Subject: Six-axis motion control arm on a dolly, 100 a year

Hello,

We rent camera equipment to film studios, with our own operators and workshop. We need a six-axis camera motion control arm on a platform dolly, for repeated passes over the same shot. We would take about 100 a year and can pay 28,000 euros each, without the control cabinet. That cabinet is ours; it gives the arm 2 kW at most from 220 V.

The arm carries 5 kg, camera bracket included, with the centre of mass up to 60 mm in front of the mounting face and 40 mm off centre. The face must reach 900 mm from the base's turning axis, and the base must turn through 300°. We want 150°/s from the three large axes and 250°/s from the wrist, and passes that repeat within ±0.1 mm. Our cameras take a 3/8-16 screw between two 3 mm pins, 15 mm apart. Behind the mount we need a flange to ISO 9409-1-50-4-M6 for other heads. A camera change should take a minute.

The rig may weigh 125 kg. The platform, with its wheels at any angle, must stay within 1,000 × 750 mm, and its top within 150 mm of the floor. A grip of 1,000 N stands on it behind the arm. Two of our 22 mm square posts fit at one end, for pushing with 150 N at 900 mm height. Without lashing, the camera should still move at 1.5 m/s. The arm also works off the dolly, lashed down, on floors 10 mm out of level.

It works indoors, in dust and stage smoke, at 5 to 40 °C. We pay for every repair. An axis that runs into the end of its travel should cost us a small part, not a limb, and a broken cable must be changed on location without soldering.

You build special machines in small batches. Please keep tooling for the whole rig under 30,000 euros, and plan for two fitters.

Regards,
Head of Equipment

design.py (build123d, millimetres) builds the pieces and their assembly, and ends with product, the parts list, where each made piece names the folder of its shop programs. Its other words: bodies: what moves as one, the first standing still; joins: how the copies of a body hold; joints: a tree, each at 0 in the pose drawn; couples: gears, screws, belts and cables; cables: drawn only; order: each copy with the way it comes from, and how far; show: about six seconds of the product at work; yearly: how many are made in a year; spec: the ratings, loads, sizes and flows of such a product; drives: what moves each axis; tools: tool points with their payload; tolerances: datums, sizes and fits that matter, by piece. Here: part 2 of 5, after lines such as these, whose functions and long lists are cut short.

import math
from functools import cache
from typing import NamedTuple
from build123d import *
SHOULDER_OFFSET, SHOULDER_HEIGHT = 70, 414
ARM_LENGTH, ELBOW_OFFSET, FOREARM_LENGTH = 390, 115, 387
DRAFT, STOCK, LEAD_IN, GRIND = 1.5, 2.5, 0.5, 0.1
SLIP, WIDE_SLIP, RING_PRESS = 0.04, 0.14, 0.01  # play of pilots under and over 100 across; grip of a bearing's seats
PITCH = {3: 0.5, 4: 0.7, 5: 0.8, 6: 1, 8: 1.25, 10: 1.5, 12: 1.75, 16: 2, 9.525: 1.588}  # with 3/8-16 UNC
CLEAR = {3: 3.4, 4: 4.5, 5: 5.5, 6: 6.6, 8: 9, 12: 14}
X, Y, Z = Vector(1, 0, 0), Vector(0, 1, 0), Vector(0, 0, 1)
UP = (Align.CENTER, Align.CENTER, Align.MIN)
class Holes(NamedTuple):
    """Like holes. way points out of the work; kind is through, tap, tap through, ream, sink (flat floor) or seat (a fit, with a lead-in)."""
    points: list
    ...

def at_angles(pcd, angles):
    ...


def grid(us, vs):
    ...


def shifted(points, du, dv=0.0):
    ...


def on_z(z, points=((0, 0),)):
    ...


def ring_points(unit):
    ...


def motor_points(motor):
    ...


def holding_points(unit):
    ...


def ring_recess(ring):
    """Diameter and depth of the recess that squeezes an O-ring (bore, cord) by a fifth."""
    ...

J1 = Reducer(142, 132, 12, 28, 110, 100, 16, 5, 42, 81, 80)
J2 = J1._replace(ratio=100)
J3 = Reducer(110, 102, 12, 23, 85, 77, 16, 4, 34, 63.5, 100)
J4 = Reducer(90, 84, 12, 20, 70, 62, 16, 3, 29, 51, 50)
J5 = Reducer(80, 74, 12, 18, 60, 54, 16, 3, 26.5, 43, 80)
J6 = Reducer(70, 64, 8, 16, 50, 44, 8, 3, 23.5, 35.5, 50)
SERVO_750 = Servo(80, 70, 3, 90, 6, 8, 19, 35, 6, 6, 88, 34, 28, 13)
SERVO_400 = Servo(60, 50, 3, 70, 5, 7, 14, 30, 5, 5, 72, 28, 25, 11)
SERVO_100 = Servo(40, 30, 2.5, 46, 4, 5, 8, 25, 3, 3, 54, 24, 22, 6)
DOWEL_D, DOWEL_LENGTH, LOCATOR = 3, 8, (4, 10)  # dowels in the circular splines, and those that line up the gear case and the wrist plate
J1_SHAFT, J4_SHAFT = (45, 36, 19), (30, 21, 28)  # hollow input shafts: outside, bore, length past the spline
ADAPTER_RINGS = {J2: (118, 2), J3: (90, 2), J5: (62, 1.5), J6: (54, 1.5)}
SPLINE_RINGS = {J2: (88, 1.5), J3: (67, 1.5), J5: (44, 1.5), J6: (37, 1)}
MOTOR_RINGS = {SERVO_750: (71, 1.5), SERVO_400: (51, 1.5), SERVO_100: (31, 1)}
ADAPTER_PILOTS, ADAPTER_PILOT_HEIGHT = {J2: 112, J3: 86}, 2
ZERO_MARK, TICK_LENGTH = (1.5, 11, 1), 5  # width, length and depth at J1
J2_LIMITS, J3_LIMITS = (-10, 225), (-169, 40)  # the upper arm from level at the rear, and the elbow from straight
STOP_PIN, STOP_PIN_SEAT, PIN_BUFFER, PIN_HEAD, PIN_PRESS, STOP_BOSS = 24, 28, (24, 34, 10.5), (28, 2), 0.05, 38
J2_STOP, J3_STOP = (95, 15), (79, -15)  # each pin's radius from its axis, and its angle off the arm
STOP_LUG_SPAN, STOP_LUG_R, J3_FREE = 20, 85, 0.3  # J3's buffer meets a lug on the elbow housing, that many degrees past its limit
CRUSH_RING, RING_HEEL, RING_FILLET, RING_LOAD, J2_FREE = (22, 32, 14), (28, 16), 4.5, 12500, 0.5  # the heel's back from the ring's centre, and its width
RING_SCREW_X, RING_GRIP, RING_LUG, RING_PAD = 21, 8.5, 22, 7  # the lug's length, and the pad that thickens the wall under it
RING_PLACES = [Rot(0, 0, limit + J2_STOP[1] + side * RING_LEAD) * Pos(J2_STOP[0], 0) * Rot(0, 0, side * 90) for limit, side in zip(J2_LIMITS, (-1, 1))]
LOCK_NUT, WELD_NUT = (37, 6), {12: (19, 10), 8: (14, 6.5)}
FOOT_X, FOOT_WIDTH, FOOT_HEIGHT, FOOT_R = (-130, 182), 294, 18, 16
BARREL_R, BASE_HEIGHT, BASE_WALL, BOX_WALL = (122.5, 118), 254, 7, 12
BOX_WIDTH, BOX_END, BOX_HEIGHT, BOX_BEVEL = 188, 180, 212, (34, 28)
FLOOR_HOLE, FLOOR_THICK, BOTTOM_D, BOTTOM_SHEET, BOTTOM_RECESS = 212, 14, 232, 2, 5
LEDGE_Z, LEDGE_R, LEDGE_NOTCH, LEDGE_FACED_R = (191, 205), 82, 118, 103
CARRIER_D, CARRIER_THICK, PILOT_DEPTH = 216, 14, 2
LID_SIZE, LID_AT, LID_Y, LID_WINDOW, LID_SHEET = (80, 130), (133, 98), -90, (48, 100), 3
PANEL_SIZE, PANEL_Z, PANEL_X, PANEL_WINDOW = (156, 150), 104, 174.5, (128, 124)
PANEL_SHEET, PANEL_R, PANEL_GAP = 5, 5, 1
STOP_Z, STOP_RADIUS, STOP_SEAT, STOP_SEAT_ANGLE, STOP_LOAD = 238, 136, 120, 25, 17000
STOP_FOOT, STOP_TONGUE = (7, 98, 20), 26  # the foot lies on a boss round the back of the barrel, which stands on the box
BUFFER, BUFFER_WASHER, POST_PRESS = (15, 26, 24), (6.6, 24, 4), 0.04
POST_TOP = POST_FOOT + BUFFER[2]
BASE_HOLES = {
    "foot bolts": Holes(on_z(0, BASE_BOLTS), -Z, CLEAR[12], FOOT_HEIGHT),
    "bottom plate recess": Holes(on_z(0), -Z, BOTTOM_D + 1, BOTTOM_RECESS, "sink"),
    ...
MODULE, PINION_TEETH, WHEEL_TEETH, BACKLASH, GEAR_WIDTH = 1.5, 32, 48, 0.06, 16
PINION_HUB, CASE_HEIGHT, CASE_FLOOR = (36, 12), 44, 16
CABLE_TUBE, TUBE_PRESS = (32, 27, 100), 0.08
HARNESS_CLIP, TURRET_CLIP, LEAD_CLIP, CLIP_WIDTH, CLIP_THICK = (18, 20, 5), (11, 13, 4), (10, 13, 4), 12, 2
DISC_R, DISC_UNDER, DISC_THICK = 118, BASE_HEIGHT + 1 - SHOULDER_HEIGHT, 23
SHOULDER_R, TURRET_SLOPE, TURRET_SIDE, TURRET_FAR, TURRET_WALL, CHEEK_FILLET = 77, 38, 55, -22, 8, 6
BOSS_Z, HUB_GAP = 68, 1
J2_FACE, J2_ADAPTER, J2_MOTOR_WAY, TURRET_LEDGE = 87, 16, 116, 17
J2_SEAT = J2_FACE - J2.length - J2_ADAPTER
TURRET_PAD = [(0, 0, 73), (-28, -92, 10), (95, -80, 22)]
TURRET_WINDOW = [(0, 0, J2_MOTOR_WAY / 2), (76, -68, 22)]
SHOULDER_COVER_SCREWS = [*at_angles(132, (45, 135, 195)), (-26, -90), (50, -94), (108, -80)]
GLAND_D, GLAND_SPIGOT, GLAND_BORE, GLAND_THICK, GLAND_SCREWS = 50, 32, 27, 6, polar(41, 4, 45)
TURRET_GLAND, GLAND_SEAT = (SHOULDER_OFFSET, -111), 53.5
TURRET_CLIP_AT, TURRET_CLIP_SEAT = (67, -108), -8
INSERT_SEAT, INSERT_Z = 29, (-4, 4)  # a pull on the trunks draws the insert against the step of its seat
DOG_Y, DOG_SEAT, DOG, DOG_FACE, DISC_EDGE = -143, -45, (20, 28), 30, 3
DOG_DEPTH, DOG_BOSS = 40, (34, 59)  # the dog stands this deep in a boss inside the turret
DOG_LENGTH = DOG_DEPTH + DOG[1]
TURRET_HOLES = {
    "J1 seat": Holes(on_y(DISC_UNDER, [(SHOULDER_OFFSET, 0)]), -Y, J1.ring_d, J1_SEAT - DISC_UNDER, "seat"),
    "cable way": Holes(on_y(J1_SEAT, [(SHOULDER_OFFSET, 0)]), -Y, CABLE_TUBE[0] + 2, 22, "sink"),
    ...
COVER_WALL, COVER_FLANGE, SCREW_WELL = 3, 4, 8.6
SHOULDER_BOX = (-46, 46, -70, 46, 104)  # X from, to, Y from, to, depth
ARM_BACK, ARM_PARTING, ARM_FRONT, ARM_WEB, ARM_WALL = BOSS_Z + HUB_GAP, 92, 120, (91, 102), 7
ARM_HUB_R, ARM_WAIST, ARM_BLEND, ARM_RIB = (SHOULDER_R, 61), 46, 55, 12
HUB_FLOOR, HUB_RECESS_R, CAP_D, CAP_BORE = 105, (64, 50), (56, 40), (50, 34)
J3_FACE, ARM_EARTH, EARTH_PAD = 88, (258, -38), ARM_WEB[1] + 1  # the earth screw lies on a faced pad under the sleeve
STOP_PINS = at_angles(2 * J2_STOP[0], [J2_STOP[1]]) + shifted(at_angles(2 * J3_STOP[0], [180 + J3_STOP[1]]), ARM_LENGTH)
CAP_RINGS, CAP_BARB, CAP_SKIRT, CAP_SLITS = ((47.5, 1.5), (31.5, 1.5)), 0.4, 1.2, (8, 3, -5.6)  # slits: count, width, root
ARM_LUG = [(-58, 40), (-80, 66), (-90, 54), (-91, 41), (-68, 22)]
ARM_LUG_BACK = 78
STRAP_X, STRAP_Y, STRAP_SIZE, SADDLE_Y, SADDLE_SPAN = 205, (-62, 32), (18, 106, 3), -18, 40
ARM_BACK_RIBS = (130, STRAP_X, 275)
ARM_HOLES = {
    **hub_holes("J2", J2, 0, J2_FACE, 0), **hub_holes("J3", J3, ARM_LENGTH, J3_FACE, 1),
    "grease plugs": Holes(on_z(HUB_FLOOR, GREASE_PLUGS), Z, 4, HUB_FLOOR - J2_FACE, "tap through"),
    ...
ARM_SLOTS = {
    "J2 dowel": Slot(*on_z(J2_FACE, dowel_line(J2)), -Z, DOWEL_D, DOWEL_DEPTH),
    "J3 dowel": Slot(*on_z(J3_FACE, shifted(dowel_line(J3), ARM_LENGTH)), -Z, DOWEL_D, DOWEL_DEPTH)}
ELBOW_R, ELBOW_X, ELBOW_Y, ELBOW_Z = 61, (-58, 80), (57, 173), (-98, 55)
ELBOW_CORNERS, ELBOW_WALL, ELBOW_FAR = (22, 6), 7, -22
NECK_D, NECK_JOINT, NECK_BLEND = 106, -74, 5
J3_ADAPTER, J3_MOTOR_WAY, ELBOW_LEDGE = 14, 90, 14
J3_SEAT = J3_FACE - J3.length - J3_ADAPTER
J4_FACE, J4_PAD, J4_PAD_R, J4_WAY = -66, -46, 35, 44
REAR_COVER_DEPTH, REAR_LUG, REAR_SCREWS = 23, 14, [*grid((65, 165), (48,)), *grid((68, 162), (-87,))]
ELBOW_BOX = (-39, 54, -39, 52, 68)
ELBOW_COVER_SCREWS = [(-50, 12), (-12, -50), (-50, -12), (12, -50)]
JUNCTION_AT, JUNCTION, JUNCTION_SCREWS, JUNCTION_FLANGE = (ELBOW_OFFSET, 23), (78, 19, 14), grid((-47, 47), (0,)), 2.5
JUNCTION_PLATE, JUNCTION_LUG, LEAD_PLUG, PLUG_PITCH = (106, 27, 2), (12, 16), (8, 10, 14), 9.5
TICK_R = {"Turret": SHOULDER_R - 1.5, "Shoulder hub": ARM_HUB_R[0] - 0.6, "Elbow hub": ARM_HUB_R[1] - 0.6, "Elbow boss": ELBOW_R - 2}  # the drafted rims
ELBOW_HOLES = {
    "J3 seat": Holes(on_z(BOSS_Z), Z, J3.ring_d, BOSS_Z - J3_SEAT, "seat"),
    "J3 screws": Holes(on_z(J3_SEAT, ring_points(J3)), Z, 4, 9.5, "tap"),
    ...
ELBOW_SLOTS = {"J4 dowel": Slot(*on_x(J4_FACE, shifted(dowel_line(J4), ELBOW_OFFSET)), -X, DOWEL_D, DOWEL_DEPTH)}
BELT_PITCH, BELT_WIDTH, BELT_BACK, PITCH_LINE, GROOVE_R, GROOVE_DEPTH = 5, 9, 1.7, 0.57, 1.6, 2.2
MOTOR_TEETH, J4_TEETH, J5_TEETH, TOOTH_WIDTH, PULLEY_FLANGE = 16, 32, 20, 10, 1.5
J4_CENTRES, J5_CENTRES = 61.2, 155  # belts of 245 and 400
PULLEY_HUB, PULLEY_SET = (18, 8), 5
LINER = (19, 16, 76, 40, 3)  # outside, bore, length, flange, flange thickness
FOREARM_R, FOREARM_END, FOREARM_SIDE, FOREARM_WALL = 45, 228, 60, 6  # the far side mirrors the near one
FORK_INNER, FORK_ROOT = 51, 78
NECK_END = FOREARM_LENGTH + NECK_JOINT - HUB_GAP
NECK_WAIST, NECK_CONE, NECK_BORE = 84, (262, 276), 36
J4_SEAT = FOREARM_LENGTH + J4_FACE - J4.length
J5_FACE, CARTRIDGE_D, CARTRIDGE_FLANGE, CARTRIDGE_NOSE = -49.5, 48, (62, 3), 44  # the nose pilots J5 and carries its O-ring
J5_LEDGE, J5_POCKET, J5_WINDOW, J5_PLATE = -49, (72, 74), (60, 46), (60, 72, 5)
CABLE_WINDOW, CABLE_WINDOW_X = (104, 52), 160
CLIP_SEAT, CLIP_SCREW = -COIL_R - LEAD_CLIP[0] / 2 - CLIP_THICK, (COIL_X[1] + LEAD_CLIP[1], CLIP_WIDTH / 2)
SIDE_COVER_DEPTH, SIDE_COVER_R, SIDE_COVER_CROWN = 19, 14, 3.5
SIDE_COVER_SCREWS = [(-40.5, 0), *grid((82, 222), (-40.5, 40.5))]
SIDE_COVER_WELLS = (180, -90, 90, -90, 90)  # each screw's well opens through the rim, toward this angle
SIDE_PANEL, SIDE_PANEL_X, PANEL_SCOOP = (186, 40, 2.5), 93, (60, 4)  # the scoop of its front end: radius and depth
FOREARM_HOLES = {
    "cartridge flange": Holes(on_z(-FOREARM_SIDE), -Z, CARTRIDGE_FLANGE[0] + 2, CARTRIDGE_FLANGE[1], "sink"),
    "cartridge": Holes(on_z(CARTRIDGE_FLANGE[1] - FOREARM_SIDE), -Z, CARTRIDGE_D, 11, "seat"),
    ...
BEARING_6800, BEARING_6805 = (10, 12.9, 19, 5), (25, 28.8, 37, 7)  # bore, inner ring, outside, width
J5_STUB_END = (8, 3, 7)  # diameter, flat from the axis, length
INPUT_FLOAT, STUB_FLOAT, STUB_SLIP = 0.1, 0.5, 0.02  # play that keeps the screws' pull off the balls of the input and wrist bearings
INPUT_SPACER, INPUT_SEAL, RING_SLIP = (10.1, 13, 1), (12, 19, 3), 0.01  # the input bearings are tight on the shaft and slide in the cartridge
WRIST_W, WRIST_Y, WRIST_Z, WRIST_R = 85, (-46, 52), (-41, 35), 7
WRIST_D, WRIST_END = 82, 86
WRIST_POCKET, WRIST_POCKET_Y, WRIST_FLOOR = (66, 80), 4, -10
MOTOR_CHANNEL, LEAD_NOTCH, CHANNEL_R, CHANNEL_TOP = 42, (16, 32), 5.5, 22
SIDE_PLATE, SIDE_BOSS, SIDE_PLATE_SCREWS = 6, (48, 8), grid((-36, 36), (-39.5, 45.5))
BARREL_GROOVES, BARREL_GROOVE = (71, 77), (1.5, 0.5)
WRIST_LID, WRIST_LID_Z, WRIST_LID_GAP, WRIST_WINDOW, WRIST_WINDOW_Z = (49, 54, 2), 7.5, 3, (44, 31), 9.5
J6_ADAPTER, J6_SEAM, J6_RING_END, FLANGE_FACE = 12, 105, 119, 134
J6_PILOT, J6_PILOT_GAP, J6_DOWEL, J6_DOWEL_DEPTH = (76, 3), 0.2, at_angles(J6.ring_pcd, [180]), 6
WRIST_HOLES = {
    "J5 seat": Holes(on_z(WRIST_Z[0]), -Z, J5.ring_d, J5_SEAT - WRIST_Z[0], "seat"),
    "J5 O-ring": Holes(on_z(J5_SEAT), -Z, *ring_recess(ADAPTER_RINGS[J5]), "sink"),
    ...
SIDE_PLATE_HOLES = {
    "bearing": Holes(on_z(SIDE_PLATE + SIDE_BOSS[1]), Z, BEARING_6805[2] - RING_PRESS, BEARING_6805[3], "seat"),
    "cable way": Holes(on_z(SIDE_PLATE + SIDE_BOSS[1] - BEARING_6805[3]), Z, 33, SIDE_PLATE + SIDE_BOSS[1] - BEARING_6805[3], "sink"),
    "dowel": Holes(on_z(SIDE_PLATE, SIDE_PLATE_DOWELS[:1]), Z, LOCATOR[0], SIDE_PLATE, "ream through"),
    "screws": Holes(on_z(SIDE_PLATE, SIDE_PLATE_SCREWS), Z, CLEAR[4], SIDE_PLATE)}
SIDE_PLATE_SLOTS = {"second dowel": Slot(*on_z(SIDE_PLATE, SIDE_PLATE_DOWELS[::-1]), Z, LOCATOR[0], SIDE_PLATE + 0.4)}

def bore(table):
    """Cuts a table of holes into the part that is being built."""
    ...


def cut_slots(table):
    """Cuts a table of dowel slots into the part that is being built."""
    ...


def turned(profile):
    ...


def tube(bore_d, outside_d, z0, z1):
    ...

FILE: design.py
def hull(circles):
    """The outline that a band takes round circles (x, y, r), listed anticlockwise."""
    spans = []
    for (x0, y0, r0), (x1, y1, r1) in zip(circles, circles[1:] + circles[:1]):
        a = math.atan2(y1 - y0, x1 - x0) - math.acos((r0 - r1) / math.hypot(x1 - x0, y1 - y0))
        out = Vector(math.cos(a), math.sin(a))
        spans.append((Vector(x0, y0) + out * r0, Vector(x1, y1) + out * r1))
    with BuildSketch() as sketch:
        with BuildLine():
            for (start, end), (following, _) in zip(spans, spans[1:] + spans[:1]):
                Line(start, end)
                TangentArc(end, following, tangent=end - start)
        make_face()
    return sketch.sketch


def rounded(width, height, r, at=(0, 0)):
    with BuildSketch() as sketch:
        with Locations(at):
            RectangleRounded(width, height, r)
    return sketch.sketch


def between(x0, x1, y0, y1, r):
    return rounded(x1 - x0, y1 - y0, r, ((x0 + x1) / 2, (y0 + y1) / 2))


def prism(sketch, z0, z1, plane=Plane.XY, taper=0.0):
    """The sketch, laid at z0 over the plane and drawn to z1."""
    with BuildPart() as part:
        for face in sketch.faces():
            face = face if face.normal_at().Z > 0 else -face
            solid = Solid.extrude_taper(face, Z * abs(z1 - z0), taper) if taper else Solid.extrude(face, Z * abs(z1 - z0))
            add(plane.offset(z0).location * (solid if z1 > z0 else solid.mirror(Plane.XY)))
    return part.part


def drafted(sketch, z0, z1, parting=0.0, plane=Plane.XY):
    """The sketch on the parting, drawn with draft into both halves of the mould."""
    with BuildPart() as part:
        add(prism(sketch, parting, z0, plane, DRAFT))
        add(prism(sketch, parting, z1, plane, DRAFT))
    return part.part


def edges_at(part, axis, value):
    """The edges that lie in the plane across the axis at that value."""
    return ShapeList(e for e in part.edges() if all(abs((e @ t).dot(axis) - value) < 1e-4 for t in (0, 0.4, 1)))


def notch(edge, out, width, depth):
    """A notch with a round floor, in an edge that looks toward the angle out."""
    with BuildSketch() as sketch:
        with Locations(Pos(*edge) * Rot(0, 0, out) * Pos(width - depth, 0)):
            SlotOverall(2 * width, width)
    return sketch.sketch


def tick(r, angle, z, way=-1, plane=Plane.XY):
    """A zero mark in a rim of that radius, from its face at z."""
    return prism(notch(at_angles(2 * r, [angle])[0], angle, ZERO_MARK[0], ZERO_MARK[2]), z, z + way * TICK_LENGTH, plane)


def stop_lug():
    """The lug that J3's buffer meets at the straight end."""
    face = J3_LIMITS[1] + J3_STOP[1] + math.degrees(math.asin(PIN_BUFFER[1] / 2 / J3_STOP[0])) + J3_FREE
    ends = (face, face + STOP_LUG_SPAN)
    with BuildSketch() as sketch:
        Polygon(*at_angles(2 * STOP_LUG_R, ends), *at_angles(J3_STOP[0], ends[::-1]), align=None)
        fillet(sketch.vertices(), 3)
    return prism(sketch.sketch, GLAND_SEAT - 12, BOSS_Z - 1, taper=DRAFT)


ALONG_X = Plane.YZ  # a sketch's (u, v) are (Y, Z)
ALONG_Y = Plane((0, 0, 0), x_dir=Z, z_dir=Y)  # a sketch's (u, v) are (Z, X)


# ---------------------------------------------------------------- base
# In all five castings, inside corners that are drawn sharp take the pattern shop's R3 fillet, and cast edges are fettled

def box_side(end, height, floor):
    with BuildSketch() as sketch:
        lean = (height - floor) * math.tan(math.radians(1.2))
        Polygon((0, floor), (end, floor), (end - lean, height - BOX_BEVEL[1]), (end - lean - BOX_BEVEL[0], height), (0, height), align=None)
    return sketch.sketch


def round_back(r):
    """A band 20 wide round the back of the barrel, with its middle at that radius."""
    with BuildSketch() as sketch:
        SlotArc(Edge.make_circle(r, start_angle=-STOP_SEAT_ANGLE, end_angle=STOP_SEAT_ANGLE), 20)
    return sketch.sketch


@cache
def base_body():
    """The casting's outside, with stock on the foot and the rim."""
    with BuildPart() as box:
        add(prism(between(0, BOX_END + 10, -BOX_WIDTH / 2, BOX_WIDTH / 2, 1), FOOT_HEIGHT, BOX_HEIGHT + 1, taper=1.1).moved(Pos(-3, 0, 0)))
        add(prism(box_side(BOX_END, BOX_HEIGHT, FOOT_HEIGHT), -BOX_WIDTH, BOX_WIDTH, Plane.XZ), mode=Mode.INTERSECT)
        fillet(box.edges().filter_by(lambda e: e.center().Z > FOOT_HEIGHT + 1 and e.center().X > 20), 3)
    with BuildPart() as body:
        add(turned([(0, FOOT_HEIGHT), (BARREL_R[0], FOOT_HEIGHT), (BARREL_R[1], BASE_HEIGHT + STOCK), (0, BASE_HEIGHT + STOCK)]))
        add(box.part)
        seam = lambda e: all(BARREL_R[1] - 0.1 < math.hypot((e @ t).X, (e @ t).Y) < BARREL_R[0] + 0.1 for t in (0, 0.5, 1))
        fillet(body.edges().filter_by(lambda e: seam(e) and FOOT_HEIGHT + 1 < e.center().Z < BOX_HEIGHT + 1 and e.length < 400 and max((e @ 0).Z,
                (e @ 1).Z) < BASE_HEIGHT), 6)
        add(prism(between(FOOT_X[0], FOOT_X[1] + 5, -FOOT_WIDTH / 2, FOOT_WIDTH / 2, FOOT_R), -STOCK, FOOT_HEIGHT, taper=DRAFT))
        top = max(body.faces().filter_by(lambda f: abs(f.center().Z - FOOT_HEIGHT) < 1e-4), key=lambda f: f.area)
        fillet([*top.inner_wires()[0].edges()], 4)
        add(prism(round_back(STOP_SEAT + STOCK + 1 - 10), BOX_HEIGHT - 5, BASE_HEIGHT + STOCK, taper=1.1))  # the boss under the stop block
    return body.part


@cache
def base_room():
    """The core: barrel, connector box and the ledge that carries J1."""
    top = BASE_HEIGHT + STOCK
    with BuildPart() as room:
        add(turned([(0, -STOCK), (FLOOR_HOLE / 2, -STOCK), (FLOOR_HOLE / 2, FLOOR_THICK + 3), (BARREL_R[0] - BASE_WALL, FLOOR_THICK + 10, 4),
                    (BARREL_R[1] - BASE_WALL + 1, LEDGE_Z[0] - STOCK, 5), (LEDGE_R, LEDGE_Z[0] - STOCK), (LEDGE_R, LEDGE_Z[1] + STOCK),
                    (CARRIER_D / 2 - STOCK, LEDGE_Z[1] + STOCK), (CARRIER_D / 2 - STOCK, top), (0, top)]))
        with BuildPart() as box:
            add(prism(box_side(BOX_END - BOX_WALL, BOX_HEIGHT - 10, FLOOR_THICK), BOX_WALL - BOX_WIDTH / 2, BOX_WIDTH / 2 - BOX_WALL, Plane.XZ))
            fillet(box.edges(), 4)
            add(tube(0, CARRIER_D + 2 * BASE_WALL + 6, LEDGE_Z[0] - STOCK, top), mode=Mode.SUBTRACT)
        with BuildSketch(Plane.XY.offset(LEDGE_Z[0] - 10)):
            Circle(CARRIER_D / 2 - 1)
            add(between(0, CARRIER_D, -LEDGE_NOTCH / 2, LEDGE_NOTCH / 2, 1), mode=Mode.INTERSECT)
        extrude(amount=LEDGE_Z[1] - LEDGE_Z[0] + 10 + STOCK)
    return room.part


def panel_seat(size, at):
    return rounded(size[0] + 2 * PANEL_GAP, size[1] + 2 * PANEL_GAP, PANEL_R + PANEL_GAP, at)


def zero_mark(seam):
    """Drawn across the seam of J1, about the barrel's near side."""
    with BuildSketch() as sketch:
        with Locations(seam):
            SlotOverall(2 * ZERO_MARK[1], ZERO_MARK[0], rotation=90)
    return sketch.sketch


def panel_opening():
    """Seat and window of the connector panel; the core forms them."""
    return prism(panel_seat(PANEL_SIZE, (0, PANEL_Z)), PANEL_X, PANEL_X + 8, ALONG_X) + prism(rounded(*PANEL_WINDOW, 11, (0, PANEL_Z)), PANEL_X - 15, PANEL_X,
            ALONG_X)


def make_base():
    with BuildPart() as base:
        add(base_body())
        add(base_room(), mode=Mode.SUBTRACT)
        split(bisect_by=Plane.XY, keep=Keep.TOP)
        split(bisect_by=Plane.XY.offset(BASE_HEIGHT), keep=Keep.BOTTOM)
        add(tube(0, 2 * LEDGE_FACED_R, LEDGE_Z[0] - 6, LEDGE_Z[0]), mode=Mode.SUBTRACT)
        add(prism(panel_seat(LID_SIZE, LID_AT), -LID_Y, -LID_Y + 8, Plane.XZ), mode=Mode.SUBTRACT)
        add(prism(rounded(*LID_WINDOW, 11, LID_AT), -LID_Y - 10, -LID_Y, Plane.XZ), mode=Mode.SUBTRACT)
        add(panel_opening(), mode=Mode.SUBTRACT)
        add(prism(round_back(STOP_SEAT + 10), STOP_Z - STOP_FOOT[2] / 2 - 1, BASE_HEIGHT), mode=Mode.SUBTRACT)
        add(prism(zero_mark((0, BASE_HEIGHT)), DISC_R - ZERO_MARK[2], DISC_R + 2, Plane.XZ), mode=Mode.SUBTRACT)
        bore(BASE_HOLES)
    return base.part


# ---------------------------------------------------------------- turret

def turret_side(inset=0.0):
    """Shoulder barrel, and the cheek that slopes from it down to the rear of the disc."""
    r, floor = SHOULDER_R - inset, DISC_UNDER + (DISC_THICK if inset else 8)
    (touch,) = at_angles(2 * r, [TURRET_SLOPE])
    rear = touch[0] + (touch[1] - floor) * math.tan(math.radians(TURRET_SLOPE))
    with BuildSketch() as sketch:
        Polygon((-r, floor), (rear, floor), touch, (0, 0), (-r, 0), align=None)
        Circle(r)
    return sketch.sketch


def about_j1(r, y0, y1):
    return Plane((SHOULDER_OFFSET, 0, 0), z_dir=Y).location * tube(0, 2 * r, y0, y1)


def circle(r, at=(0, 0)):
    with BuildSketch() as sketch:
        with Locations(at):
            Circle(r)
    return sketch.sketch


def cheek_fillet(face, side):
    """The blend between a side of the cheek and the drafted top of the disc."""
    z = face + side * (CHEEK_FILLET - 0.1)
    y = DISC_UNDER + DISC_THICK - abs(z) * math.tan(math.radians(DRAFT)) + CHEEK_FILLET - 0.1
    with BuildSketch() as sketch:
        with Locations((y - CHEEK_FILLET, z - side * CHEEK_FILLET)):
            Rectangle(2 * CHEEK_FILLET, 2 * CHEEK_FILLET)
        add(circle(CHEEK_FILLET, (y, z)), mode=Mode.SUBTRACT)
    return prism(sketch.sketch, SHOULDER_OFFSET - DISC_R, SHOULDER_OFFSET + DISC_R, ALONG_X)


def at_rings(start, end, inward, outward, r):
    """A field at each crush ring: from start to end along the pin's way, and across it toward J2 and away."""
    return [place * between(start, end, *sorted((side * inward, -side * outward)), r) for place, side in zip(RING_PLACES, (-1, 1))]


def ring_seats():
    """Milled for each ring, into the face of its lug."""
    r = CRUSH_RING[1] / 2
    return at_rings(-r - 3, RING_HEEL[0], r + 1, r + 3, 5.5)


@cache
def turret_body():
    """The casting's outside, parted in the plane of J1, with stock on the disc, the barrel and the cover pad."""
    with BuildPart() as disc:
        add(about_j1(DISC_R, DISC_UNDER - 10, 0))
        add(drafted(between(-100, 240, DISC_UNDER - STOCK - 3, DISC_UNDER + DISC_THICK, 5), -DISC_R - 1, DISC_R + 1), mode=Mode.INTERSECT)
        fillet(disc.edges().filter_by(GeomType.LINE, reverse=True).filter_by(lambda e: e.center().Y > DISC_UNDER + DISC_THICK / 2), DISC_EDGE)
    with BuildPart() as body:
        add(drafted(turret_side(), TURRET_FAR + 2, TURRET_SIDE))
        add(about_j1(DISC_R - 2, DISC_UNDER, SHOULDER_R + 1), mode=Mode.INTERSECT)
        for z in (TURRET_SIDE, TURRET_FAR + 2):
            fillet(edges_at(body.part, Z, z).filter_by(lambda e: e.center().X > 0 and e.center().Y > DISC_UNDER + 12), CHEEK_FILLET)
        add([cheek_fillet(face, side) & about_j1(DISC_R - 5, DISC_UNDER, 0) for face, side in ((TURRET_SIDE, 1), (TURRET_FAR + 2, -1))])
        add(drafted(circle(SHOULDER_R + 0.3), TURRET_FAR + 2, BOSS_Z + STOCK))
        add(prism(hull(TURRET_PAD), 0, TURRET_FAR - STOCK, taper=DRAFT))
        add(disc.part)
        add([prism(lug, TURRET_SIDE - 2, BOSS_Z - 1, taper=DRAFT) for lug in at_rings(RING_HEEL[0] - STOCK, RING_HEEL[0] + RING_LUG, 42, 12, 3)])
    return body.part


@cache
def turret_room():
    """The core: motor way, cable room and the window under the cover."""
    with BuildPart() as room:
        add(prism(turret_side(TURRET_WALL), TURRET_FAR + 9, TURRET_SIDE - TURRET_WALL))
        fillet(room.edges().filter_by(Axis.Z, reverse=True), 4)
        add(about_j1(DISC_R - 2 - TURRET_WALL, DISC_UNDER, SHOULDER_R), mode=Mode.INTERSECT)
        add(tube(0, 2 * (SHOULDER_R - TURRET_WALL), TURRET_FAR + 9, J2_SEAT - TURRET_LEDGE))
        add(tube(0, 2 * SHOULDER_R, J2_SEAT - TURRET_LEDGE, BOSS_Z), mode=Mode.SUBTRACT)
        add(tube(0, J2_MOTOR_WAY, 0, J2_SEAT + STOCK))
        add(tube(0, J2.ring_d - 2 * STOCK, J2_SEAT + STOCK, BOSS_Z + STOCK))
        add(prism(hull(TURRET_WINDOW), TURRET_FAR - STOCK, 0))
        add(prism(circle(DOG_BOSS[0] / 2, (DOG_Y, 0)), DOG_SEAT, DOG_SEAT + DOG_BOSS[1], ALONG_X), mode=Mode.SUBTRACT)
        for pad in at_rings(RING_SCREW_X - 10, RING_HEEL[0] + RING_LUG + 5, 45, 16, 6):
            add(prism(pad, TURRET_SIDE - TURRET_WALL - RING_PAD, TURRET_SIDE), mode=Mode.SUBTRACT)
        clip_boss = rounded(TURRET_CLIP[1] + 14, 14, 5, *shifted([TURRET_CLIP_AT], TURRET_CLIP[1] / 2))
        add(prism(clip_boss, TURRET_FAR, TURRET_CLIP_SEAT), mode=Mode.SUBTRACT)
    return room.part


def make_turret():
    with BuildPart() as turret:
        add(turret_body())
        add(turret_room(), mode=Mode.SUBTRACT)
        split(bisect_by=ALONG_Y.offset(DISC_UNDER), keep=Keep.TOP)
        add(tube(0, 2 * SHOULDER_R + 4, BOSS_Z, BOSS_Z + 4), mode=Mode.SUBTRACT)
        add(prism(between(-90, 130, -110, 90, 5), TURRET_FAR, TURRET_FAR - 4), mode=Mode.SUBTRACT)
        add(prism(zero_mark((SHOULDER_OFFSET, DISC_UNDER)), DISC_R - ZERO_MARK[2], DISC_R + 2), mode=Mode.SUBTRACT)
        add(tick(TICK_R["Turret"], 180, BOSS_Z), mode=Mode.SUBTRACT)
        add([prism(seat, GLAND_SEAT, BOSS_Z) for seat in ring_seats()], mode=Mode.SUBTRACT)
        bore(TURRET_HOLES)
    return turret.part


# ---------------------------------------------------------------- upper arm

@cache
def arm_side():
    """Two hubs; the rear edge is tangent to both, the front edge is waisted."""
    with BuildSketch() as sketch:
        add(hull([(0, 0, ARM_HUB_R[0]), (ARM_LENGTH, 0, ARM_HUB_R[1])]))
        with BuildSketch(mode=Mode.SUBTRACT):
            add(between(0, ARM_LENGTH + 20, ARM_WAIST, 2 * ARM_WAIST, 0.1))
            for x, r in zip((0, ARM_LENGTH), ARM_HUB_R):
                add(circle(r, (x, 0)), mode=Mode.SUBTRACT)
        fillet(sketch.vertices().filter_by(lambda v: abs(v.Y - ARM_WAIST) < 1e-4), ARM_BLEND)
    return sketch.sketch


def arm_pockets(ribs, rib_width, spine):
    """The fields between the rim, the hubs and the ribs."""
    with BuildSketch() as sketch:
        Polygon((0, ARM_WALL - ARM_HUB_R[0]), (ARM_LENGTH, ARM_WALL - ARM_HUB_R[1]), (ARM_LENGTH, ARM_WAIST - ARM_WALL), (0, ARM_WAIST - ARM_WALL), align=None)
        for x, r in zip((0, ARM_LENGTH), ARM_HUB_R):
            add(circle(r + (-4 if spine else 3), (x, 0)), mode=Mode.SUBTRACT)
        with Locations(*grid(ribs, (0,))):
            Rectangle(rib_width, 200, mode=Mode.SUBTRACT)
        if spine:
            Rectangle(2 * ARM_LENGTH, spine, mode=Mode.SUBTRACT)
        else:
            for (x, y), way in zip(STOP_PINS, (-1, 1)):  # each pin's boss runs into the rim and the hub
                add(rounded(3 * STOP_BOSS, 3 * STOP_BOSS, STOP_BOSS / 2, (x + way * STOP_BOSS, y + STOP_BOSS)), mode=Mode.SUBTRACT)
        fillet(sketch.vertices(), 5)
    return sketch.sketch


def sand_pocket(sketch, mouth, floor):
    """Drafted pockets with a fillet at the floor."""
    with BuildPart() as pocket:
        add(prism(sketch, mouth, floor, taper=2))
        fillet(edges_at(pocket.part, Z, floor), 3)
    return pocket.part


@cache
def arm_body():
    """The casting, with stock on the hubs' backs and floors."""
    with BuildSketch() as lug:
        Polygon(*ARM_LUG, align=None)
        fillet(lug.vertices(), 3)
    with BuildPart() as body:
        add(drafted(arm_side(), ARM_BACK - STOCK, ARM_FRONT, ARM_PARTING))
        fillet(edges_at(body.part, Z, ARM_FRONT), 2.5)
        add(drafted(lug.sketch, ARM_LUG_BACK, ARM_PARTING + 2, ARM_PARTING))
        add(sand_pocket(arm_pockets([STRAP_X], 16, ARM_RIB), ARM_FRONT, ARM_WEB[1]), mode=Mode.SUBTRACT)
        top = max(body.faces().filter_by(Plane.XY), key=lambda f: f.center().Z)
        fillet([edge for mouth in top.inner_wires() for edge in mouth.edges()], 2.5)
        add(prism(circle(7, ARM_EARTH), ARM_WEB[1], EARTH_PAD + STOCK, taper=DRAFT))
        add(sand_pocket(arm_pockets(ARM_BACK_RIBS, 7, 0), ARM_BACK - STOCK, ARM_WEB[0]), mode=Mode.SUBTRACT)
        for x, r, unit, face in zip((0, ARM_LENGTH), HUB_RECESS_R, (J2, J3), (J2_FACE, J3_FACE)):
            add(sand_pocket(circle(r, (x, 0)), ARM_FRONT, HUB_FLOOR + STOCK), mode=Mode.SUBTRACT)
            add(sand_pocket(circle(unit.ring_d / 2 - STOCK, (x, 0)), ARM_BACK - STOCK, ARM_BACK + 8), mode=Mode.SUBTRACT)
            add(sand_pocket(circle(unit.spline_d / 2 - STOCK, (x, 0)), ARM_BACK + 7, face - STOCK), mode=Mode.SUBTRACT)
    return body.part


def make_upper_arm():
    with BuildPart() as arm:
        add(arm_body())
        split(bisect_by=Plane.XY.offset(ARM_BACK), keep=Keep.TOP)
        for x, name in ((0, "Shoulder hub"), (ARM_LENGTH, "Elbow hub")):
            add(Pos(x, 0) * tick(TICK_R[name], 90, ARM_BACK, 1), mode=Mode.SUBTRACT)
        bore(ARM_HOLES)
        cut_slots(ARM_SLOTS)
    return arm.part


# ---------------------------------------------------------------- elbow housing

def elbow_section(inset=0.0, least=3.0):
    """Across the box: drafted from the parting, with large corners on the far side."""
    (y0, y1), (z0, z1), slope = (ELBOW_Y[0] + inset, ELBOW_Y[1] - inset), (ELBOW_Z[0] + inset, ELBOW_Z[1] - inset), math.tan(math.radians(DRAFT))
    with BuildSketch() as sketch:
        Polygon((y0 - z0 * slope, z0), (y1 + z0 * slope, z0), (y1, 0), (y1 - z1 * slope, z1), (y0 + z1 * slope, z1), (y0, 0), align=None)
        for z, r in zip((z0, z1), ELBOW_CORNERS):
            fillet(sketch.vertices().filter_by(lambda v: abs(v.Y - z) < 1e-4), max(r - inset, least))
    return sketch.sketch


def elbow_cheek(inset=0.0):
    return hull([(0, 0, ELBOW_R - inset), (58, 68, 16 - inset), (-42, 68, 16 - inset)])


def about_j4(r, x0, x1):
    return Plane((0, ELBOW_OFFSET, 0), z_dir=X).location * tube(0, 2 * r, x0, x1)


def elbow_box(side):
    """The box from the parting to one side, with its front edges rounded."""
    with BuildPart() as box:
        add(prism(elbow_section(), ELBOW_X[0] - 5, ELBOW_X[1] + 10, ALONG_X))
        add(prism(between(ELBOW_X[0], ELBOW_X[1] + STOCK + 2.5, 0, 200, 1), 0, side, taper=DRAFT), mode=Mode.INTERSECT)
        fillet(box.edges().filter_by(lambda e: e.center().X < ELBOW_X[0] + 4 and abs(e.center().Z) > 1), 4)
    return box.part


def neck_blend():
    """Between the neck and the front of the box; it runs out into the box's sides."""
    r, face = NECK_D / 2, ELBOW_X[0] + 1
    with BuildPart() as blend:
        add(about_j4(r + NECK_BLEND - 0.5, face - NECK_BLEND + 1, face + 4))
        with Locations(Plane((face - NECK_BLEND, ELBOW_OFFSET, 0), x_dir=Z, z_dir=X)):
            Torus(r + NECK_BLEND - 0.2, NECK_BLEND, mode=Mode.SUBTRACT)
        add(prism(elbow_section(0.5), NECK_JOINT, 0, ALONG_X), mode=Mode.INTERSECT)
    return blend.part


@cache
def elbow_body():
    """The casting's outside, with stock on both bosses, the rear face and the motor cover face."""
    with BuildPart() as neck:
        add(about_j4(NECK_D / 2, NECK_JOINT - 10, ELBOW_X[0] + 5))
        add(drafted(between(NECK_JOINT - STOCK - 1.5, 0, 0, 200, 1), -NECK_D, NECK_D), mode=Mode.INTERSECT)
    with BuildPart() as body:
        add([elbow_box(ELBOW_Z[0] - 1), elbow_box(ELBOW_Z[1] + 1)])
        add(neck.part)
        add(neck_blend())
        add(drafted(elbow_cheek(), ELBOW_FAR - STOCK, ELBOW_Z[1]))
        add(prism(circle(ELBOW_R - 1.6), ELBOW_Z[1], BOSS_Z + STOCK, taper=DRAFT))
        add(stop_lug())
    return body.part


@cache
def elbow_room():
    """The core: the box, the motor way and the passage between them."""
    with BuildPart() as room:
        add(prism(elbow_section(ELBOW_WALL, 12), ELBOW_X[0] + 9, ELBOW_X[1] - 12, ALONG_X))
        fillet(edges_at(room.part, X, ELBOW_X[0] + 9), 4)
        add(about_j4(J4_PAD_R, ELBOW_X[0], J4_PAD + STOCK), mode=Mode.SUBTRACT)
        add(prism(elbow_section(ELBOW_WALL + 1, 20), ELBOW_X[1] - 12, ELBOW_X[1] + STOCK + 2.5, ALONG_X))
        with BuildPart() as passage:
            add(prism(elbow_cheek(ELBOW_WALL + 1), ELBOW_FAR + 9, J3_SEAT - ELBOW_LEDGE))
            fillet(passage.edges().filter_by(Axis.Z, reverse=True), 4)
        add(tube(0, J3_MOTOR_WAY, ELBOW_FAR - STOCK, J3_SEAT + STOCK))
        add(tube(0, J3.ring_d - 2 * STOCK, J3_SEAT + STOCK, BOSS_Z + STOCK))
        for y, z in shifted(JUNCTION_SCREWS, *JUNCTION_AT):
            lug = hull([(y, z, JUNCTION_LUG[0] / 2), (y + math.copysign(6, y - ELBOW_OFFSET), z, JUNCTION_LUG[0] / 2)])
            add(prism(lug, ELBOW_X[1] - JUNCTION_LUG[1], ELBOW_X[1] + STOCK + 2.5, ALONG_X), mode=Mode.SUBTRACT)
    return room.part


def make_elbow_housing():
    with BuildPart() as elbow:
        add(elbow_body())
        add(elbow_room(), mode=Mode.SUBTRACT)
        split(bisect_by=Plane.XY.offset(BOSS_Z), keep=Keep.BOTTOM)
        split(bisect_by=ALONG_X.offset(ELBOW_X[1]), keep=Keep.BOTTOM)
        split(bisect_by=ALONG_X.offset(NECK_JOINT), keep=Keep.TOP)
        add(prism(between(-80, 100, -80, ELBOW_Y[0] - 2, 1), ELBOW_FAR, ELBOW_FAR - 4), mode=Mode.SUBTRACT)
        add(about_j4(J4_PAD_R + 1, J4_PAD, J4_PAD + 4), mode=Mode.SUBTRACT)
        add([tick(TICK_R["Elbow boss"], 180, BOSS_Z), Pos(0, ELBOW_OFFSET) * tick(NECK_D / 2, 0, NECK_JOINT, 1, ALONG_X)], mode=Mode.SUBTRACT)
        bore(ELBOW_HOLES)
        cut_slots(ELBOW_SLOTS)
    return elbow.part

# ---------------------------------------------------------------- forearm

def forearm_side(inset=0.0):
    with BuildSketch() as sketch:
        Circle(FOREARM_R - inset)
        Rectangle(FOREARM_END - inset, 2 * (FOREARM_R - inset), align=(Align.MIN, Align.CENTER))
    return sketch.sketch


def about_forearm(profile):
    """Turns a profile of (r, X) about the forearm's axis."""
    return Plane((0, 0, 0), x_dir=Z, z_dir=X).location * turned(profile)


@cache
def forearm_body():
    """The casting's outside, parted across its height, with stock on the sides, the J5 pad and the neck's end."""
    side, reach = FOREARM_SIDE + STOCK + 1, FOREARM_R + 1
    with BuildSketch() as plan:
        add(between(-side, side, -FOREARM_R - 5, FOREARM_END + 1, 1))
        add(between(-FORK_INNER, FORK_INNER, -2 * FOREARM_R, FORK_ROOT, 8), mode=Mode.SUBTRACT)
    with BuildPart() as pad:
        add(tube(0, J5.spline_d + 2, -FOREARM_SIDE, J5_FACE + 5))
        add(drafted(between(-side, J5_FACE + STOCK, -reach, reach, 1), -reach, reach, plane=ALONG_Y), mode=Mode.INTERSECT)
    with BuildPart() as neck:
        add(about_forearm([(0, FOREARM_END - 5), (NECK_WAIST / 2 + 2, FOREARM_END - 5), (NECK_WAIST / 2 + 2, FOREARM_END + 2),
                           (NECK_WAIST / 2, FOREARM_END + 8),
                           (NECK_WAIST / 2, NECK_CONE[0]), (NECK_D / 2, NECK_CONE[1]), (NECK_D / 2, NECK_END + 10), (0, NECK_END + 10)]))
        fillet([e for x in (FOREARM_END + 8, *NECK_CONE) for e in edges_at(neck.part, X, x)], 8)
        add(drafted(between(-side, side, 0, NECK_END + STOCK + 1.5, 1), -NECK_D, NECK_D, plane=ALONG_Y), mode=Mode.INTERSECT)
    with BuildPart() as body:
        add(drafted(plan.sketch, -reach, reach, plane=ALONG_Y))
        add(prism(forearm_side() + between(0, FOREARM_END + 5, -FOREARM_R, FOREARM_R, 0.1), -side - 1, side + 1), mode=Mode.INTERSECT)
        add(pad.part)
        add(neck.part)
    return body.part


@cache
def forearm_room():
    """The core: motor room, neck and both windows."""
    side = FOREARM_SIDE + STOCK + 1
    with BuildPart() as room:
        add(prism(between(FORK_ROOT + FOREARM_WALL + 1, FOREARM_END - FOREARM_WALL - 2, FOREARM_WALL - FOREARM_R, FOREARM_R - FOREARM_WALL, 12), J5_LEDGE + 8,
                  FOREARM_SIDE - 12))
        fillet(room.edges().filter_by(Axis.Z, reverse=True), 4)
        add(about_forearm([(0, FOREARM_END - 20), (NECK_WAIST / 2 - 7, FOREARM_END - 20), (NECK_WAIST / 2 - 7, J4_SEAT - 14, 4), (NECK_BORE / 2, J4_SEAT - 12),
                           (NECK_BORE / 2, J4_SEAT + STOCK),
                           (J4.ring_d / 2 - STOCK, J4_SEAT + STOCK), (J4.ring_d / 2 - STOCK, NECK_END + STOCK + 1.5), (0, NECK_END + STOCK + 1.5)]))
        add(prism(rounded(*CABLE_WINDOW, 12, (CABLE_WINDOW_X, 0)), 0, side))
        add(prism(rounded(*J5_WINDOW, 6, (J5_CENTRES + 3, 0)), -side, 0))
        add(prism(rounded(J5_POCKET[0] - 2 * STOCK, J5_POCKET[1] - 2 * STOCK, 6, (J5_CENTRES + 1, 0)), -side, J5_LEDGE - STOCK))
        add(prism(circle(7, CLIP_SCREW), J5_LEDGE, CLIP_SEAT), mode=Mode.SUBTRACT)
    return room.part


def make_forearm():
    with BuildPart() as forearm:
        add(forearm_body())
        add(forearm_room(), mode=Mode.SUBTRACT)
        split(bisect_by=Plane.XY.offset(FOREARM_SIDE), keep=Keep.BOTTOM)
        split(bisect_by=Plane.XY.offset(-FOREARM_SIDE), keep=Keep.TOP)
        split(bisect_by=ALONG_X.offset(NECK_END), keep=Keep.BOTTOM)
        add(tube(0, J5.spline_d + 6, J5_FACE, J5_FACE + 4), mode=Mode.SUBTRACT)
        add(prism(rounded(*J5_POCKET, 6, (J5_CENTRES + 1, 0)), J5_LEDGE, -FOREARM_SIDE), mode=Mode.SUBTRACT)
        add([tick(NECK_D / 2, 0, NECK_END, -1, ALONG_X), tick(FOREARM_R, 90, FOREARM_SIDE)], mode=Mode.SUBTRACT)
        bore(FOREARM_HOLES)
    return forearm.part


# ---------------------------------------------------------------- wrist

def wrist_side():
    return between(-WRIST_W / 2, WRIST_W / 2, *WRIST_Y, WRIST_R)


def wrist_block():
    """Square where the barrel joins it."""
    return wrist_side() + between(-WRIST_W / 2, WRIST_W / 2, WRIST_Y[0], 0, 0.2)


def motor_channel():
    """The J6 motor's section with a notch for its leads, in (Z, X)."""
    with BuildSketch() as sketch:
        RectangleRounded(MOTOR_CHANNEL, MOTOR_CHANNEL, CHANNEL_R)
        add(between(0, LEAD_NOTCH[1], -LEAD_NOTCH[0] / 2, LEAD_NOTCH[0] / 2, CHANNEL_R))
    return sketch.sketch


def wrist_pockets():
    """Cable room and motor room under the side plate, each with its floor."""
    return [(rounded(*WRIST_POCKET, 11, (0, WRIST_POCKET_Y)), WRIST_FLOOR),
            (between(-MOTOR_CHANNEL / 2, MOTOR_CHANNEL / 2, WRIST_POCKET_Y - WRIST_POCKET[1] / 2, CHANNEL_TOP, CHANNEL_R), -MOTOR_CHANNEL / 2 + 0.5)]


def wrist_lid_seat():
    """It opens toward the side plate; in (Z, X), like the window."""
    return rounded(WRIST_LID[1] + 12, WRIST_LID[0] + 2 * WRIST_LID_GAP, CHANNEL_R, (WRIST_LID_Z + 6 - WRIST_LID_GAP, 0))


def wrist_window():
    return rounded(*WRIST_WINDOW[::-1], CHANNEL_R, (WRIST_WINDOW_Z, 0))


def lid_seams():
    """Where the gaps beside the lid run out through the side plate."""
    return grid([side * (WRIST_LID[0] + WRIST_LID_GAP) / 2 for side in (-1, 1)], (WRIST_Y[1],))


def make_wrist_body():
    with BuildPart() as wrist:
        add(prism(wrist_block(), *WRIST_Z))
        add(prism(circle(WRIST_D / 2), -WRIST_END, WRIST_Y[0], ALONG_Y))
        for sketch, floor in wrist_pockets():
            add(prism(sketch, floor, WRIST_Z[1]), mode=Mode.SUBTRACT)
        add(prism(motor_channel(), -WRIST_END, WRIST_POCKET_Y - WRIST_POCKET[1] / 2 + CHANNEL_R + 0.5, ALONG_Y), mode=Mode.SUBTRACT)
        add(prism(wrist_lid_seat(), WRIST_Y[1] - WRIST_LID[2], WRIST_Y[1], ALONG_Y), mode=Mode.SUBTRACT)
        add(prism(wrist_window(), WRIST_POCKET_Y + WRIST_POCKET[1] / 2 - 0.5, WRIST_Y[1], ALONG_Y), mode=Mode.SUBTRACT)
        for y in BARREL_GROOVES:
            add(ALONG_Y.location * tube(WRIST_D - 2 * BARREL_GROOVE[1], WRIST_D + 2, -y, BARREL_GROOVE[0] - y), mode=Mode.SUBTRACT)
        add(ALONG_Y.location * tube(J6_PILOT[0] - SLIP, WRIST_D + 2, -WRIST_END, J6_PILOT[1] + J6_PILOT_GAP - WRIST_END), mode=Mode.SUBTRACT)
        bore(WRIST_HOLES)
    return wrist.part


def make_wrist_plate():
    with BuildPart() as plate:
        add(prism(wrist_side(), 0, SIDE_PLATE))
        Cylinder(SIDE_BOSS[0] / 2, SIDE_PLATE + SIDE_BOSS[1], align=UP)
        add([prism(notch(seam, 90, WRIST_LID_GAP, WRIST_LID_GAP), 0, SIDE_PLATE) for seam in lid_seams()], mode=Mode.SUBTRACT)
        add(tick(WRIST_W / 2, 180, SIDE_PLATE), mode=Mode.SUBTRACT)
        bore(SIDE_PLATE_HOLES)
        cut_slots(SIDE_PLATE_SLOTS)
    return plate.part


# ---------------------------------------------------------------- covers

def screw_wells(points, floor, height):
    """Sinks each M4 head into the rim of the cover that is being built."""
    with Locations(*on_z(floor, points)):
        Cylinder(SCREW_WELL / 2, height, align=UP, mode=Mode.SUBTRACT)
    bore({"screws": Holes(on_z(floor, points), Z, CLEAR[4], floor)})


def make_side_cover():
    with BuildPart() as room:
        add(prism(forearm_side(COVER_WALL), 0, SIDE_COVER_DEPTH - SIDE_COVER_CROWN))
        fillet(edges_at(room.part, Z, SIDE_COVER_DEPTH - SIDE_COVER_CROWN).filter_by(Axis.Y, reverse=True), SIDE_COVER_R - COVER_WALL)
        with Locations(*SIDE_COVER_SCREWS):
            Cylinder(7, SIDE_COVER_DEPTH, align=UP, mode=Mode.SUBTRACT)
    with BuildSketch() as panel:
        with Locations((SIDE_PANEL_X, 0)):
            Rectangle(*SIDE_PANEL[:2])
        add(circle(PANEL_SCOOP[0], (SIDE_PANEL_X - SIDE_PANEL[0] / 2 + PANEL_SCOOP[1] - PANEL_SCOOP[0], 0)), mode=Mode.SUBTRACT)
        fillet(panel.vertices(), 3.5)
    with BuildPart() as cover:
        add(prism(forearm_side(), 0, SIDE_COVER_DEPTH))
        fillet(edges_at(cover.part, Z, SIDE_COVER_DEPTH).filter_by(Axis.Y, reverse=True), SIDE_COVER_R)
        fillet(edges_at(cover.part, X, FOREARM_END).filter_by(lambda e: e.center().Z > 1), 3)
        add(room.part, mode=Mode.SUBTRACT)
        add(prism(panel.sketch, SIDE_COVER_DEPTH, SIDE_COVER_DEPTH + SIDE_PANEL[2], taper=45))
        for place, out in zip(SIDE_COVER_SCREWS, SIDE_COVER_WELLS):
            add(prism(notch(place, out, SCREW_WELL, SCREW_WELL / 2), COVER_FLANGE, SIDE_COVER_DEPTH), mode=Mode.SUBTRACT)
        bore({"screws": Holes(on_z(COVER_FLANGE, SIDE_COVER_SCREWS), Z, CLEAR[4], COVER_FLANGE)})
    return cover.part


def motor_hood(box, r):
    """Outside and room of the box over a motor; it points to -Z."""
    x0, x1, y0, y1, depth = box
    shells = []
    for inset, top in ((0, 0), (COVER_WALL, 1)):
        with BuildPart() as shell:
            add(prism(between(x0 + inset, x1 - inset, y0 + inset, y1 - inset, r - inset), top, inset - depth))
            fillet(edges_at(shell.part, Z, inset - depth), 5 - inset)
        shells.append(shell.part)
    return shells


def make_shoulder_cover():
    outside, room = motor_hood(SHOULDER_BOX, 8)
    with BuildPart() as cover:
        add(prism(hull([(x, y, r - 0.5) for x, y, r in TURRET_PAD]), 0, -COVER_FLANGE))
        add(outside)
        add(room, mode=Mode.SUBTRACT)
        bore({"screws": Holes(on_z(0, SHOULDER_COVER_SCREWS), Z, CLEAR[4], COVER_FLANGE)})
    return cover.part


def make_elbow_motor_cover():
    outside, room = motor_hood(ELBOW_BOX, 8)
    with BuildPart() as cover:
        with BuildSketch():
            Circle(ELBOW_R - 4)
            add(between(-70, 70, -70, ELBOW_Y[0] - 5, 1), mode=Mode.INTERSECT)
        extrude(amount=-COVER_FLANGE)
        add(outside)
        add(room, mode=Mode.SUBTRACT)
        bore({"screws": Holes(on_z(0, ELBOW_COVER_SCREWS), Z, CLEAR[3], COVER_FLANGE)})
    return cover.part


def make_rear_cover():
    """X and Y are the housing's Y and Z."""
    with BuildPart() as room:
        add(prism(elbow_section(COVER_WALL + 0.3, 5), 0, REAR_COVER_DEPTH - COVER_WALL))
        fillet(edges_at(room.part, Z, REAR_COVER_DEPTH - COVER_WALL), 3)
        with Locations(*REAR_SCREWS):
            Cylinder(7, REAR_COVER_DEPTH, align=UP, mode=Mode.SUBTRACT)
        with Locations(*[(x, y + math.copysign(8, y)) for x, y in REAR_SCREWS]):
            Box(14, 16, REAR_COVER_DEPTH, align=UP, mode=Mode.SUBTRACT)
    with BuildPart() as cover:
        add(prism(elbow_section(0.3, 7), 0, REAR_COVER_DEPTH))
        fillet(edges_at(cover.part, Z, REAR_COVER_DEPTH), 6)
        add(room.part, mode=Mode.SUBTRACT)
        screw_wells(REAR_SCREWS, REAR_LUG, REAR_COVER_DEPTH)
        with Locations(*[(x, y + math.copysign(8, y), REAR_LUG) for x, y in REAR_SCREWS]):  # the wells open to the sides
            Box(SCREW_WELL, 16, REAR_COVER_DEPTH, align=UP, mode=Mode.SUBTRACT)
    return cover.part


# ---------------------------------------------------------------- turned pieces: (r, z) from the bore's foot, round the outside
# Gears, pulleys, adapters, tubes and bearing seats lie inside the links

def pitch_r(teeth):
    return teeth * BELT_PITCH / (2 * math.pi)


def tip_r(teeth):
    return pitch_r(teeth) - PITCH_LINE


def gear_tip_r(teeth):
    return MODULE * (teeth / 2 + 1)


def motor_seat(motor):
    """The end of a bore that takes the motor's spigot and its O-ring."""
    ring_d, ring_depth = ring_recess(MOTOR_RINGS[motor])
    return [(motor.spigot / 2, ring_depth, 0.3), (ring_d / 2, ring_depth), (ring_d / 2, 0)]


def adapter_profile(unit, motor, thick):
    """The pilot and the motor's bore are turned in one chucking; the rim only lies in the casting."""
    r, pilot, top = (unit.ring_d - WIDE_SLIP) / 2, (ADAPTER_PILOTS[unit] - SLIP) / 2, thick + ADAPTER_PILOT_HEIGHT
    return [*motor_seat(motor), (r, 0, LEAD_IN), (r, thick, LEAD_IN), (pilot, thick), (pilot, top, 0.3), (motor.spigot / 2, top)]


def adapter_holes(unit, motor, thick):
    """Two holding screws keep the reducer on the adapter; their heads clock both in the casting."""
    return {"reducer screws": Holes(on_z(0, ring_points(unit)), -Z, CLEAR[unit.screw], thick),
            "holding screws": Holes(on_z(0, holding_points(unit)), -Z, CLEAR[3], thick),
            "motor screws": Holes(on_z(0, motor_points(motor)), -Z, motor.screw, thick - 3 * PITCH[motor.screw] - 3, "tap")}


def cap_profile(k):
    """An O-ring seals the bore; the slit skirt snaps behind the hub, with a ramp of 45 degrees by which the cap is prised out.
    A thumb seats it with 40 N. The ramps hold 75 N at the shoulder and 40 N at the elbow, against 26 and 12 N of air that has warmed by 40 K."""
    r, hole, (unit, face) = CAP_D[k] / 2, CAP_BORE[k] / 2, ((J2, J2_FACE), (J3, J3_FACE))[k]
    spigot, barb, groove = hole - 0.05, hole + CAP_BARB, hole - ring_recess(CAP_RINGS[k])[1]
    edge = face + ring_recess(SPLINE_RINGS[unit])[1] - HUB_FLOOR
    skirt, end = spigot - CAP_SKIRT, edge - 2.8
    return [(skirt, end), (hole - 0.5, end), (barb, edge - 0.9), (barb, edge - barb + spigot), (spigot, edge), (spigot, CAP_GROOVE[0]), (groove, CAP_GROOVE[0]),
            (groove, CAP_GROOVE[1]), (spigot, CAP_GROOVE[1]), (spigot, 0), (r, 0), (r, 3, 1), (0, 3), (0, 0), (spigot - 3, 0), (spigot - 3, CAP_GROOVE[0]),
            (skirt, CAP_SLITS[2])]


def wheel_profile(stock=0.0):
    """Stock is left in the seat, to be ground after hardening."""
    seat, floor = J1_SHAFT[0] / 2 - stock, GEAR_WIDTH - PILOT_DEPTH + stock
    return [(17, 0), (gear_tip_r(WHEEL_TEETH), 0), (gear_tip_r(WHEEL_TEETH), GEAR_WIDTH), (seat, GEAR_WIDTH, LEAD_IN + stock), (seat, floor), (17, floor)]


def pinion_profile(stock=0.0):
    """Stock is left in the bore, to be ground after hardening."""
    hole = SERVO_750.shaft / 2 - stock
    return [(hole, -PINION_HUB[1], LEAD_IN + stock), (PINION_HUB[0] / 2, -PINION_HUB[1], LEAD_IN), (PINION_HUB[0] / 2, 0, 1), (gear_tip_r(PINION_TEETH), 0),
            (gear_tip_r(PINION_TEETH), GEAR_WIDTH - 1), (hole, GEAR_WIDTH - 1)]


J2_ADAPTER_HOLES, J3_ADAPTER_HOLES = adapter_holes(J2, SERVO_750, J2_ADAPTER), adapter_holes(J3, SERVO_400, J3_ADAPTER)
J6_ADAPTER_HOLES = {"reducer screws": Holes(on_z(0, ring_points(J6)), -Z, CLEAR[3], J6_ADAPTER),
                    "dowel": Holes(on_z(0, J6_DOWEL), -Z, DOWEL_D, J6_ADAPTER, "ream through"),
                    "motor screws": Holes(on_z(0, motor_points(SERVO_100)), -Z, 4, 6.5, "tap")}
J6_RECESS, FLANGE_RECESS, CAP_GROOVE = ring_recess(ADAPTER_RINGS[J6]), ring_recess(SPLINE_RINGS[J6]), (-4, -2)
J5_BELT_Z = J5_LEDGE - PULLEY_SET - PULLEY_HUB[1] - PULLEY_FLANGE - TOOTH_WIDTH
J5_SHAFT_END = J5_FACE + 0.5
J5_BEARING_Z = (BEARING_6800[3] + INPUT_SPACER[2] - FOREARM_SIDE, -FOREARM_SIDE)
J5_SHAFT_LENGTH = J5_SHAFT_END + J5_STUB_END[2] - J5_BELT_Z
CARTRIDGE_Z, CARTRIDGE_BORE = CARTRIDGE_FLANGE[1] - FOREARM_SIDE, BEARING_6800[2] + RING_SLIP
CARTRIDGE_STEP, CARTRIDGE_BOSS = J5_FACE - ring_recess(SPLINE_RINGS[J5])[1] - CARTRIDGE_Z, (28, -CARTRIDGE_FLANGE[1] - INPUT_SEAL[2])
# The wrist bearing is tight in the plate that turns under the load, and slides on the stub (g6), so that it floats
INPUT_JOURNAL, STUB_JOURNAL = (BEARING_6800[0] + RING_PRESS) / 2, (BEARING_6805[0] - STUB_SLIP) / 2
WRIST_BEARING_Z = WRIST_Z[1] + SIDE_PLATE + SIDE_BOSS[1] - BEARING_6805[3]
STUB_END = WRIST_BEARING_Z - FOREARM_SIDE
STUB_SHOULDER = STUB_END + BEARING_6805[3] + STUB_FLOAT
PROFILES = {
    "J1 carrier": [(30, 0, LEAD_IN), ((CARRIER_D - WIDE_SLIP) / 2, 0, 1), ((CARRIER_D - WIDE_SLIP) / 2, CARRIER_THICK, LEAD_IN),
                   (J1.spline_d / 2, CARRIER_THICK, LEAD_IN),
                   (J1.spline_d / 2, CARRIER_THICK - PILOT_DEPTH), (30, CARRIER_THICK - PILOT_DEPTH)],
    "J1 wheel": wheel_profile(),
    "J1 pinion": pinion_profile(),
    "Cable tube": [(CABLE_TUBE[1] / 2, 0, 1), ((CABLE_TUBE[0] + TUBE_PRESS) / 2, 0, 0.3), ((CABLE_TUBE[0] + TUBE_PRESS) / 2, CASE_FLOOR),
                   (CABLE_TUBE[0] / 2 + 1.5, CASE_FLOOR),
                   (CABLE_TUBE[0] / 2 + 1.5, CASE_FLOOR + 3), (CABLE_TUBE[0] / 2, CASE_FLOOR + 3), (CABLE_TUBE[0] / 2, CABLE_TUBE[2], 0.3),
                   (CABLE_TUBE[1] / 2, CABLE_TUBE[2], 1)],
    "Stop dog": [(CLEAR[8] / 2, 0), ((DOG[0] - SLIP) / 2, 0, 1), ((DOG[0] - SLIP) / 2, DOG_LENGTH, 1), (7, DOG_LENGTH), (7, DOG_LENGTH - 9),
                 (CLEAR[8] / 2, DOG_LENGTH - 9)],
    "Stop post": [(0, -STOP_FOOT[2] / 2), ((BUFFER[0] + POST_PRESS) / 2, -STOP_FOOT[2] / 2, 1), ((BUFFER[0] + POST_PRESS) / 2, POST_TOP, LEAD_IN),
                  (0, POST_TOP)],
    "Stop pin": [(0, -PIN_BUFFER[2] - PIN_HEAD[1]), (PIN_HEAD[0] / 2, -PIN_BUFFER[2] - PIN_HEAD[1], LEAD_IN), (PIN_HEAD[0] / 2, -PIN_BUFFER[2]),
                 ((STOP_PIN + PIN_PRESS) / 2, -PIN_BUFFER[2]), ((STOP_PIN + PIN_PRESS) / 2, STOP_PIN_SEAT, 1), (0, STOP_PIN_SEAT)],
    "Jack lock nut": [(6, 0), (LOCK_NUT[0] / 2, 0, LEAD_IN), (LOCK_NUT[0] / 2, LOCK_NUT[1], LEAD_IN), (6, LOCK_NUT[1])],  # M12, with a knurled rim
    "J2 adapter": adapter_profile(J2, SERVO_750, J2_ADAPTER),
    "J3 adapter": adapter_profile(J3, SERVO_400, J3_ADAPTER),
    "Shoulder cap": cap_profile(0),
    "Elbow cap": cap_profile(1),
    "Sleeve gland": [(INSERT_SEAT / 2, -6, LEAD_IN), (GLAND_SPIGOT / 2, -6, LEAD_IN), (GLAND_SPIGOT / 2, 0), (GLAND_D / 2, 0), (GLAND_D / 2, GLAND_THICK, 1),
                     (GLAND_SPIGOT / 2, GLAND_THICK),
                     (GLAND_SPIGOT / 2, GLAND_THICK + 7, LEAD_IN), (GLAND_BORE / 2, GLAND_THICK + 7, 1), (GLAND_BORE / 2, INSERT_Z[1]),
                     (INSERT_SEAT / 2, INSERT_Z[1])],
    "J4 liner": [(LINER[1] / 2, 0, 1), (LINER[3] / 2, 0, 0.3), (LINER[3] / 2, LINER[4]), (LINER[0] / 2, LINER[4]), (LINER[0] / 2, LINER[2], 0.3),
                 (LINER[1] / 2, LINER[2], LEAD_IN)],
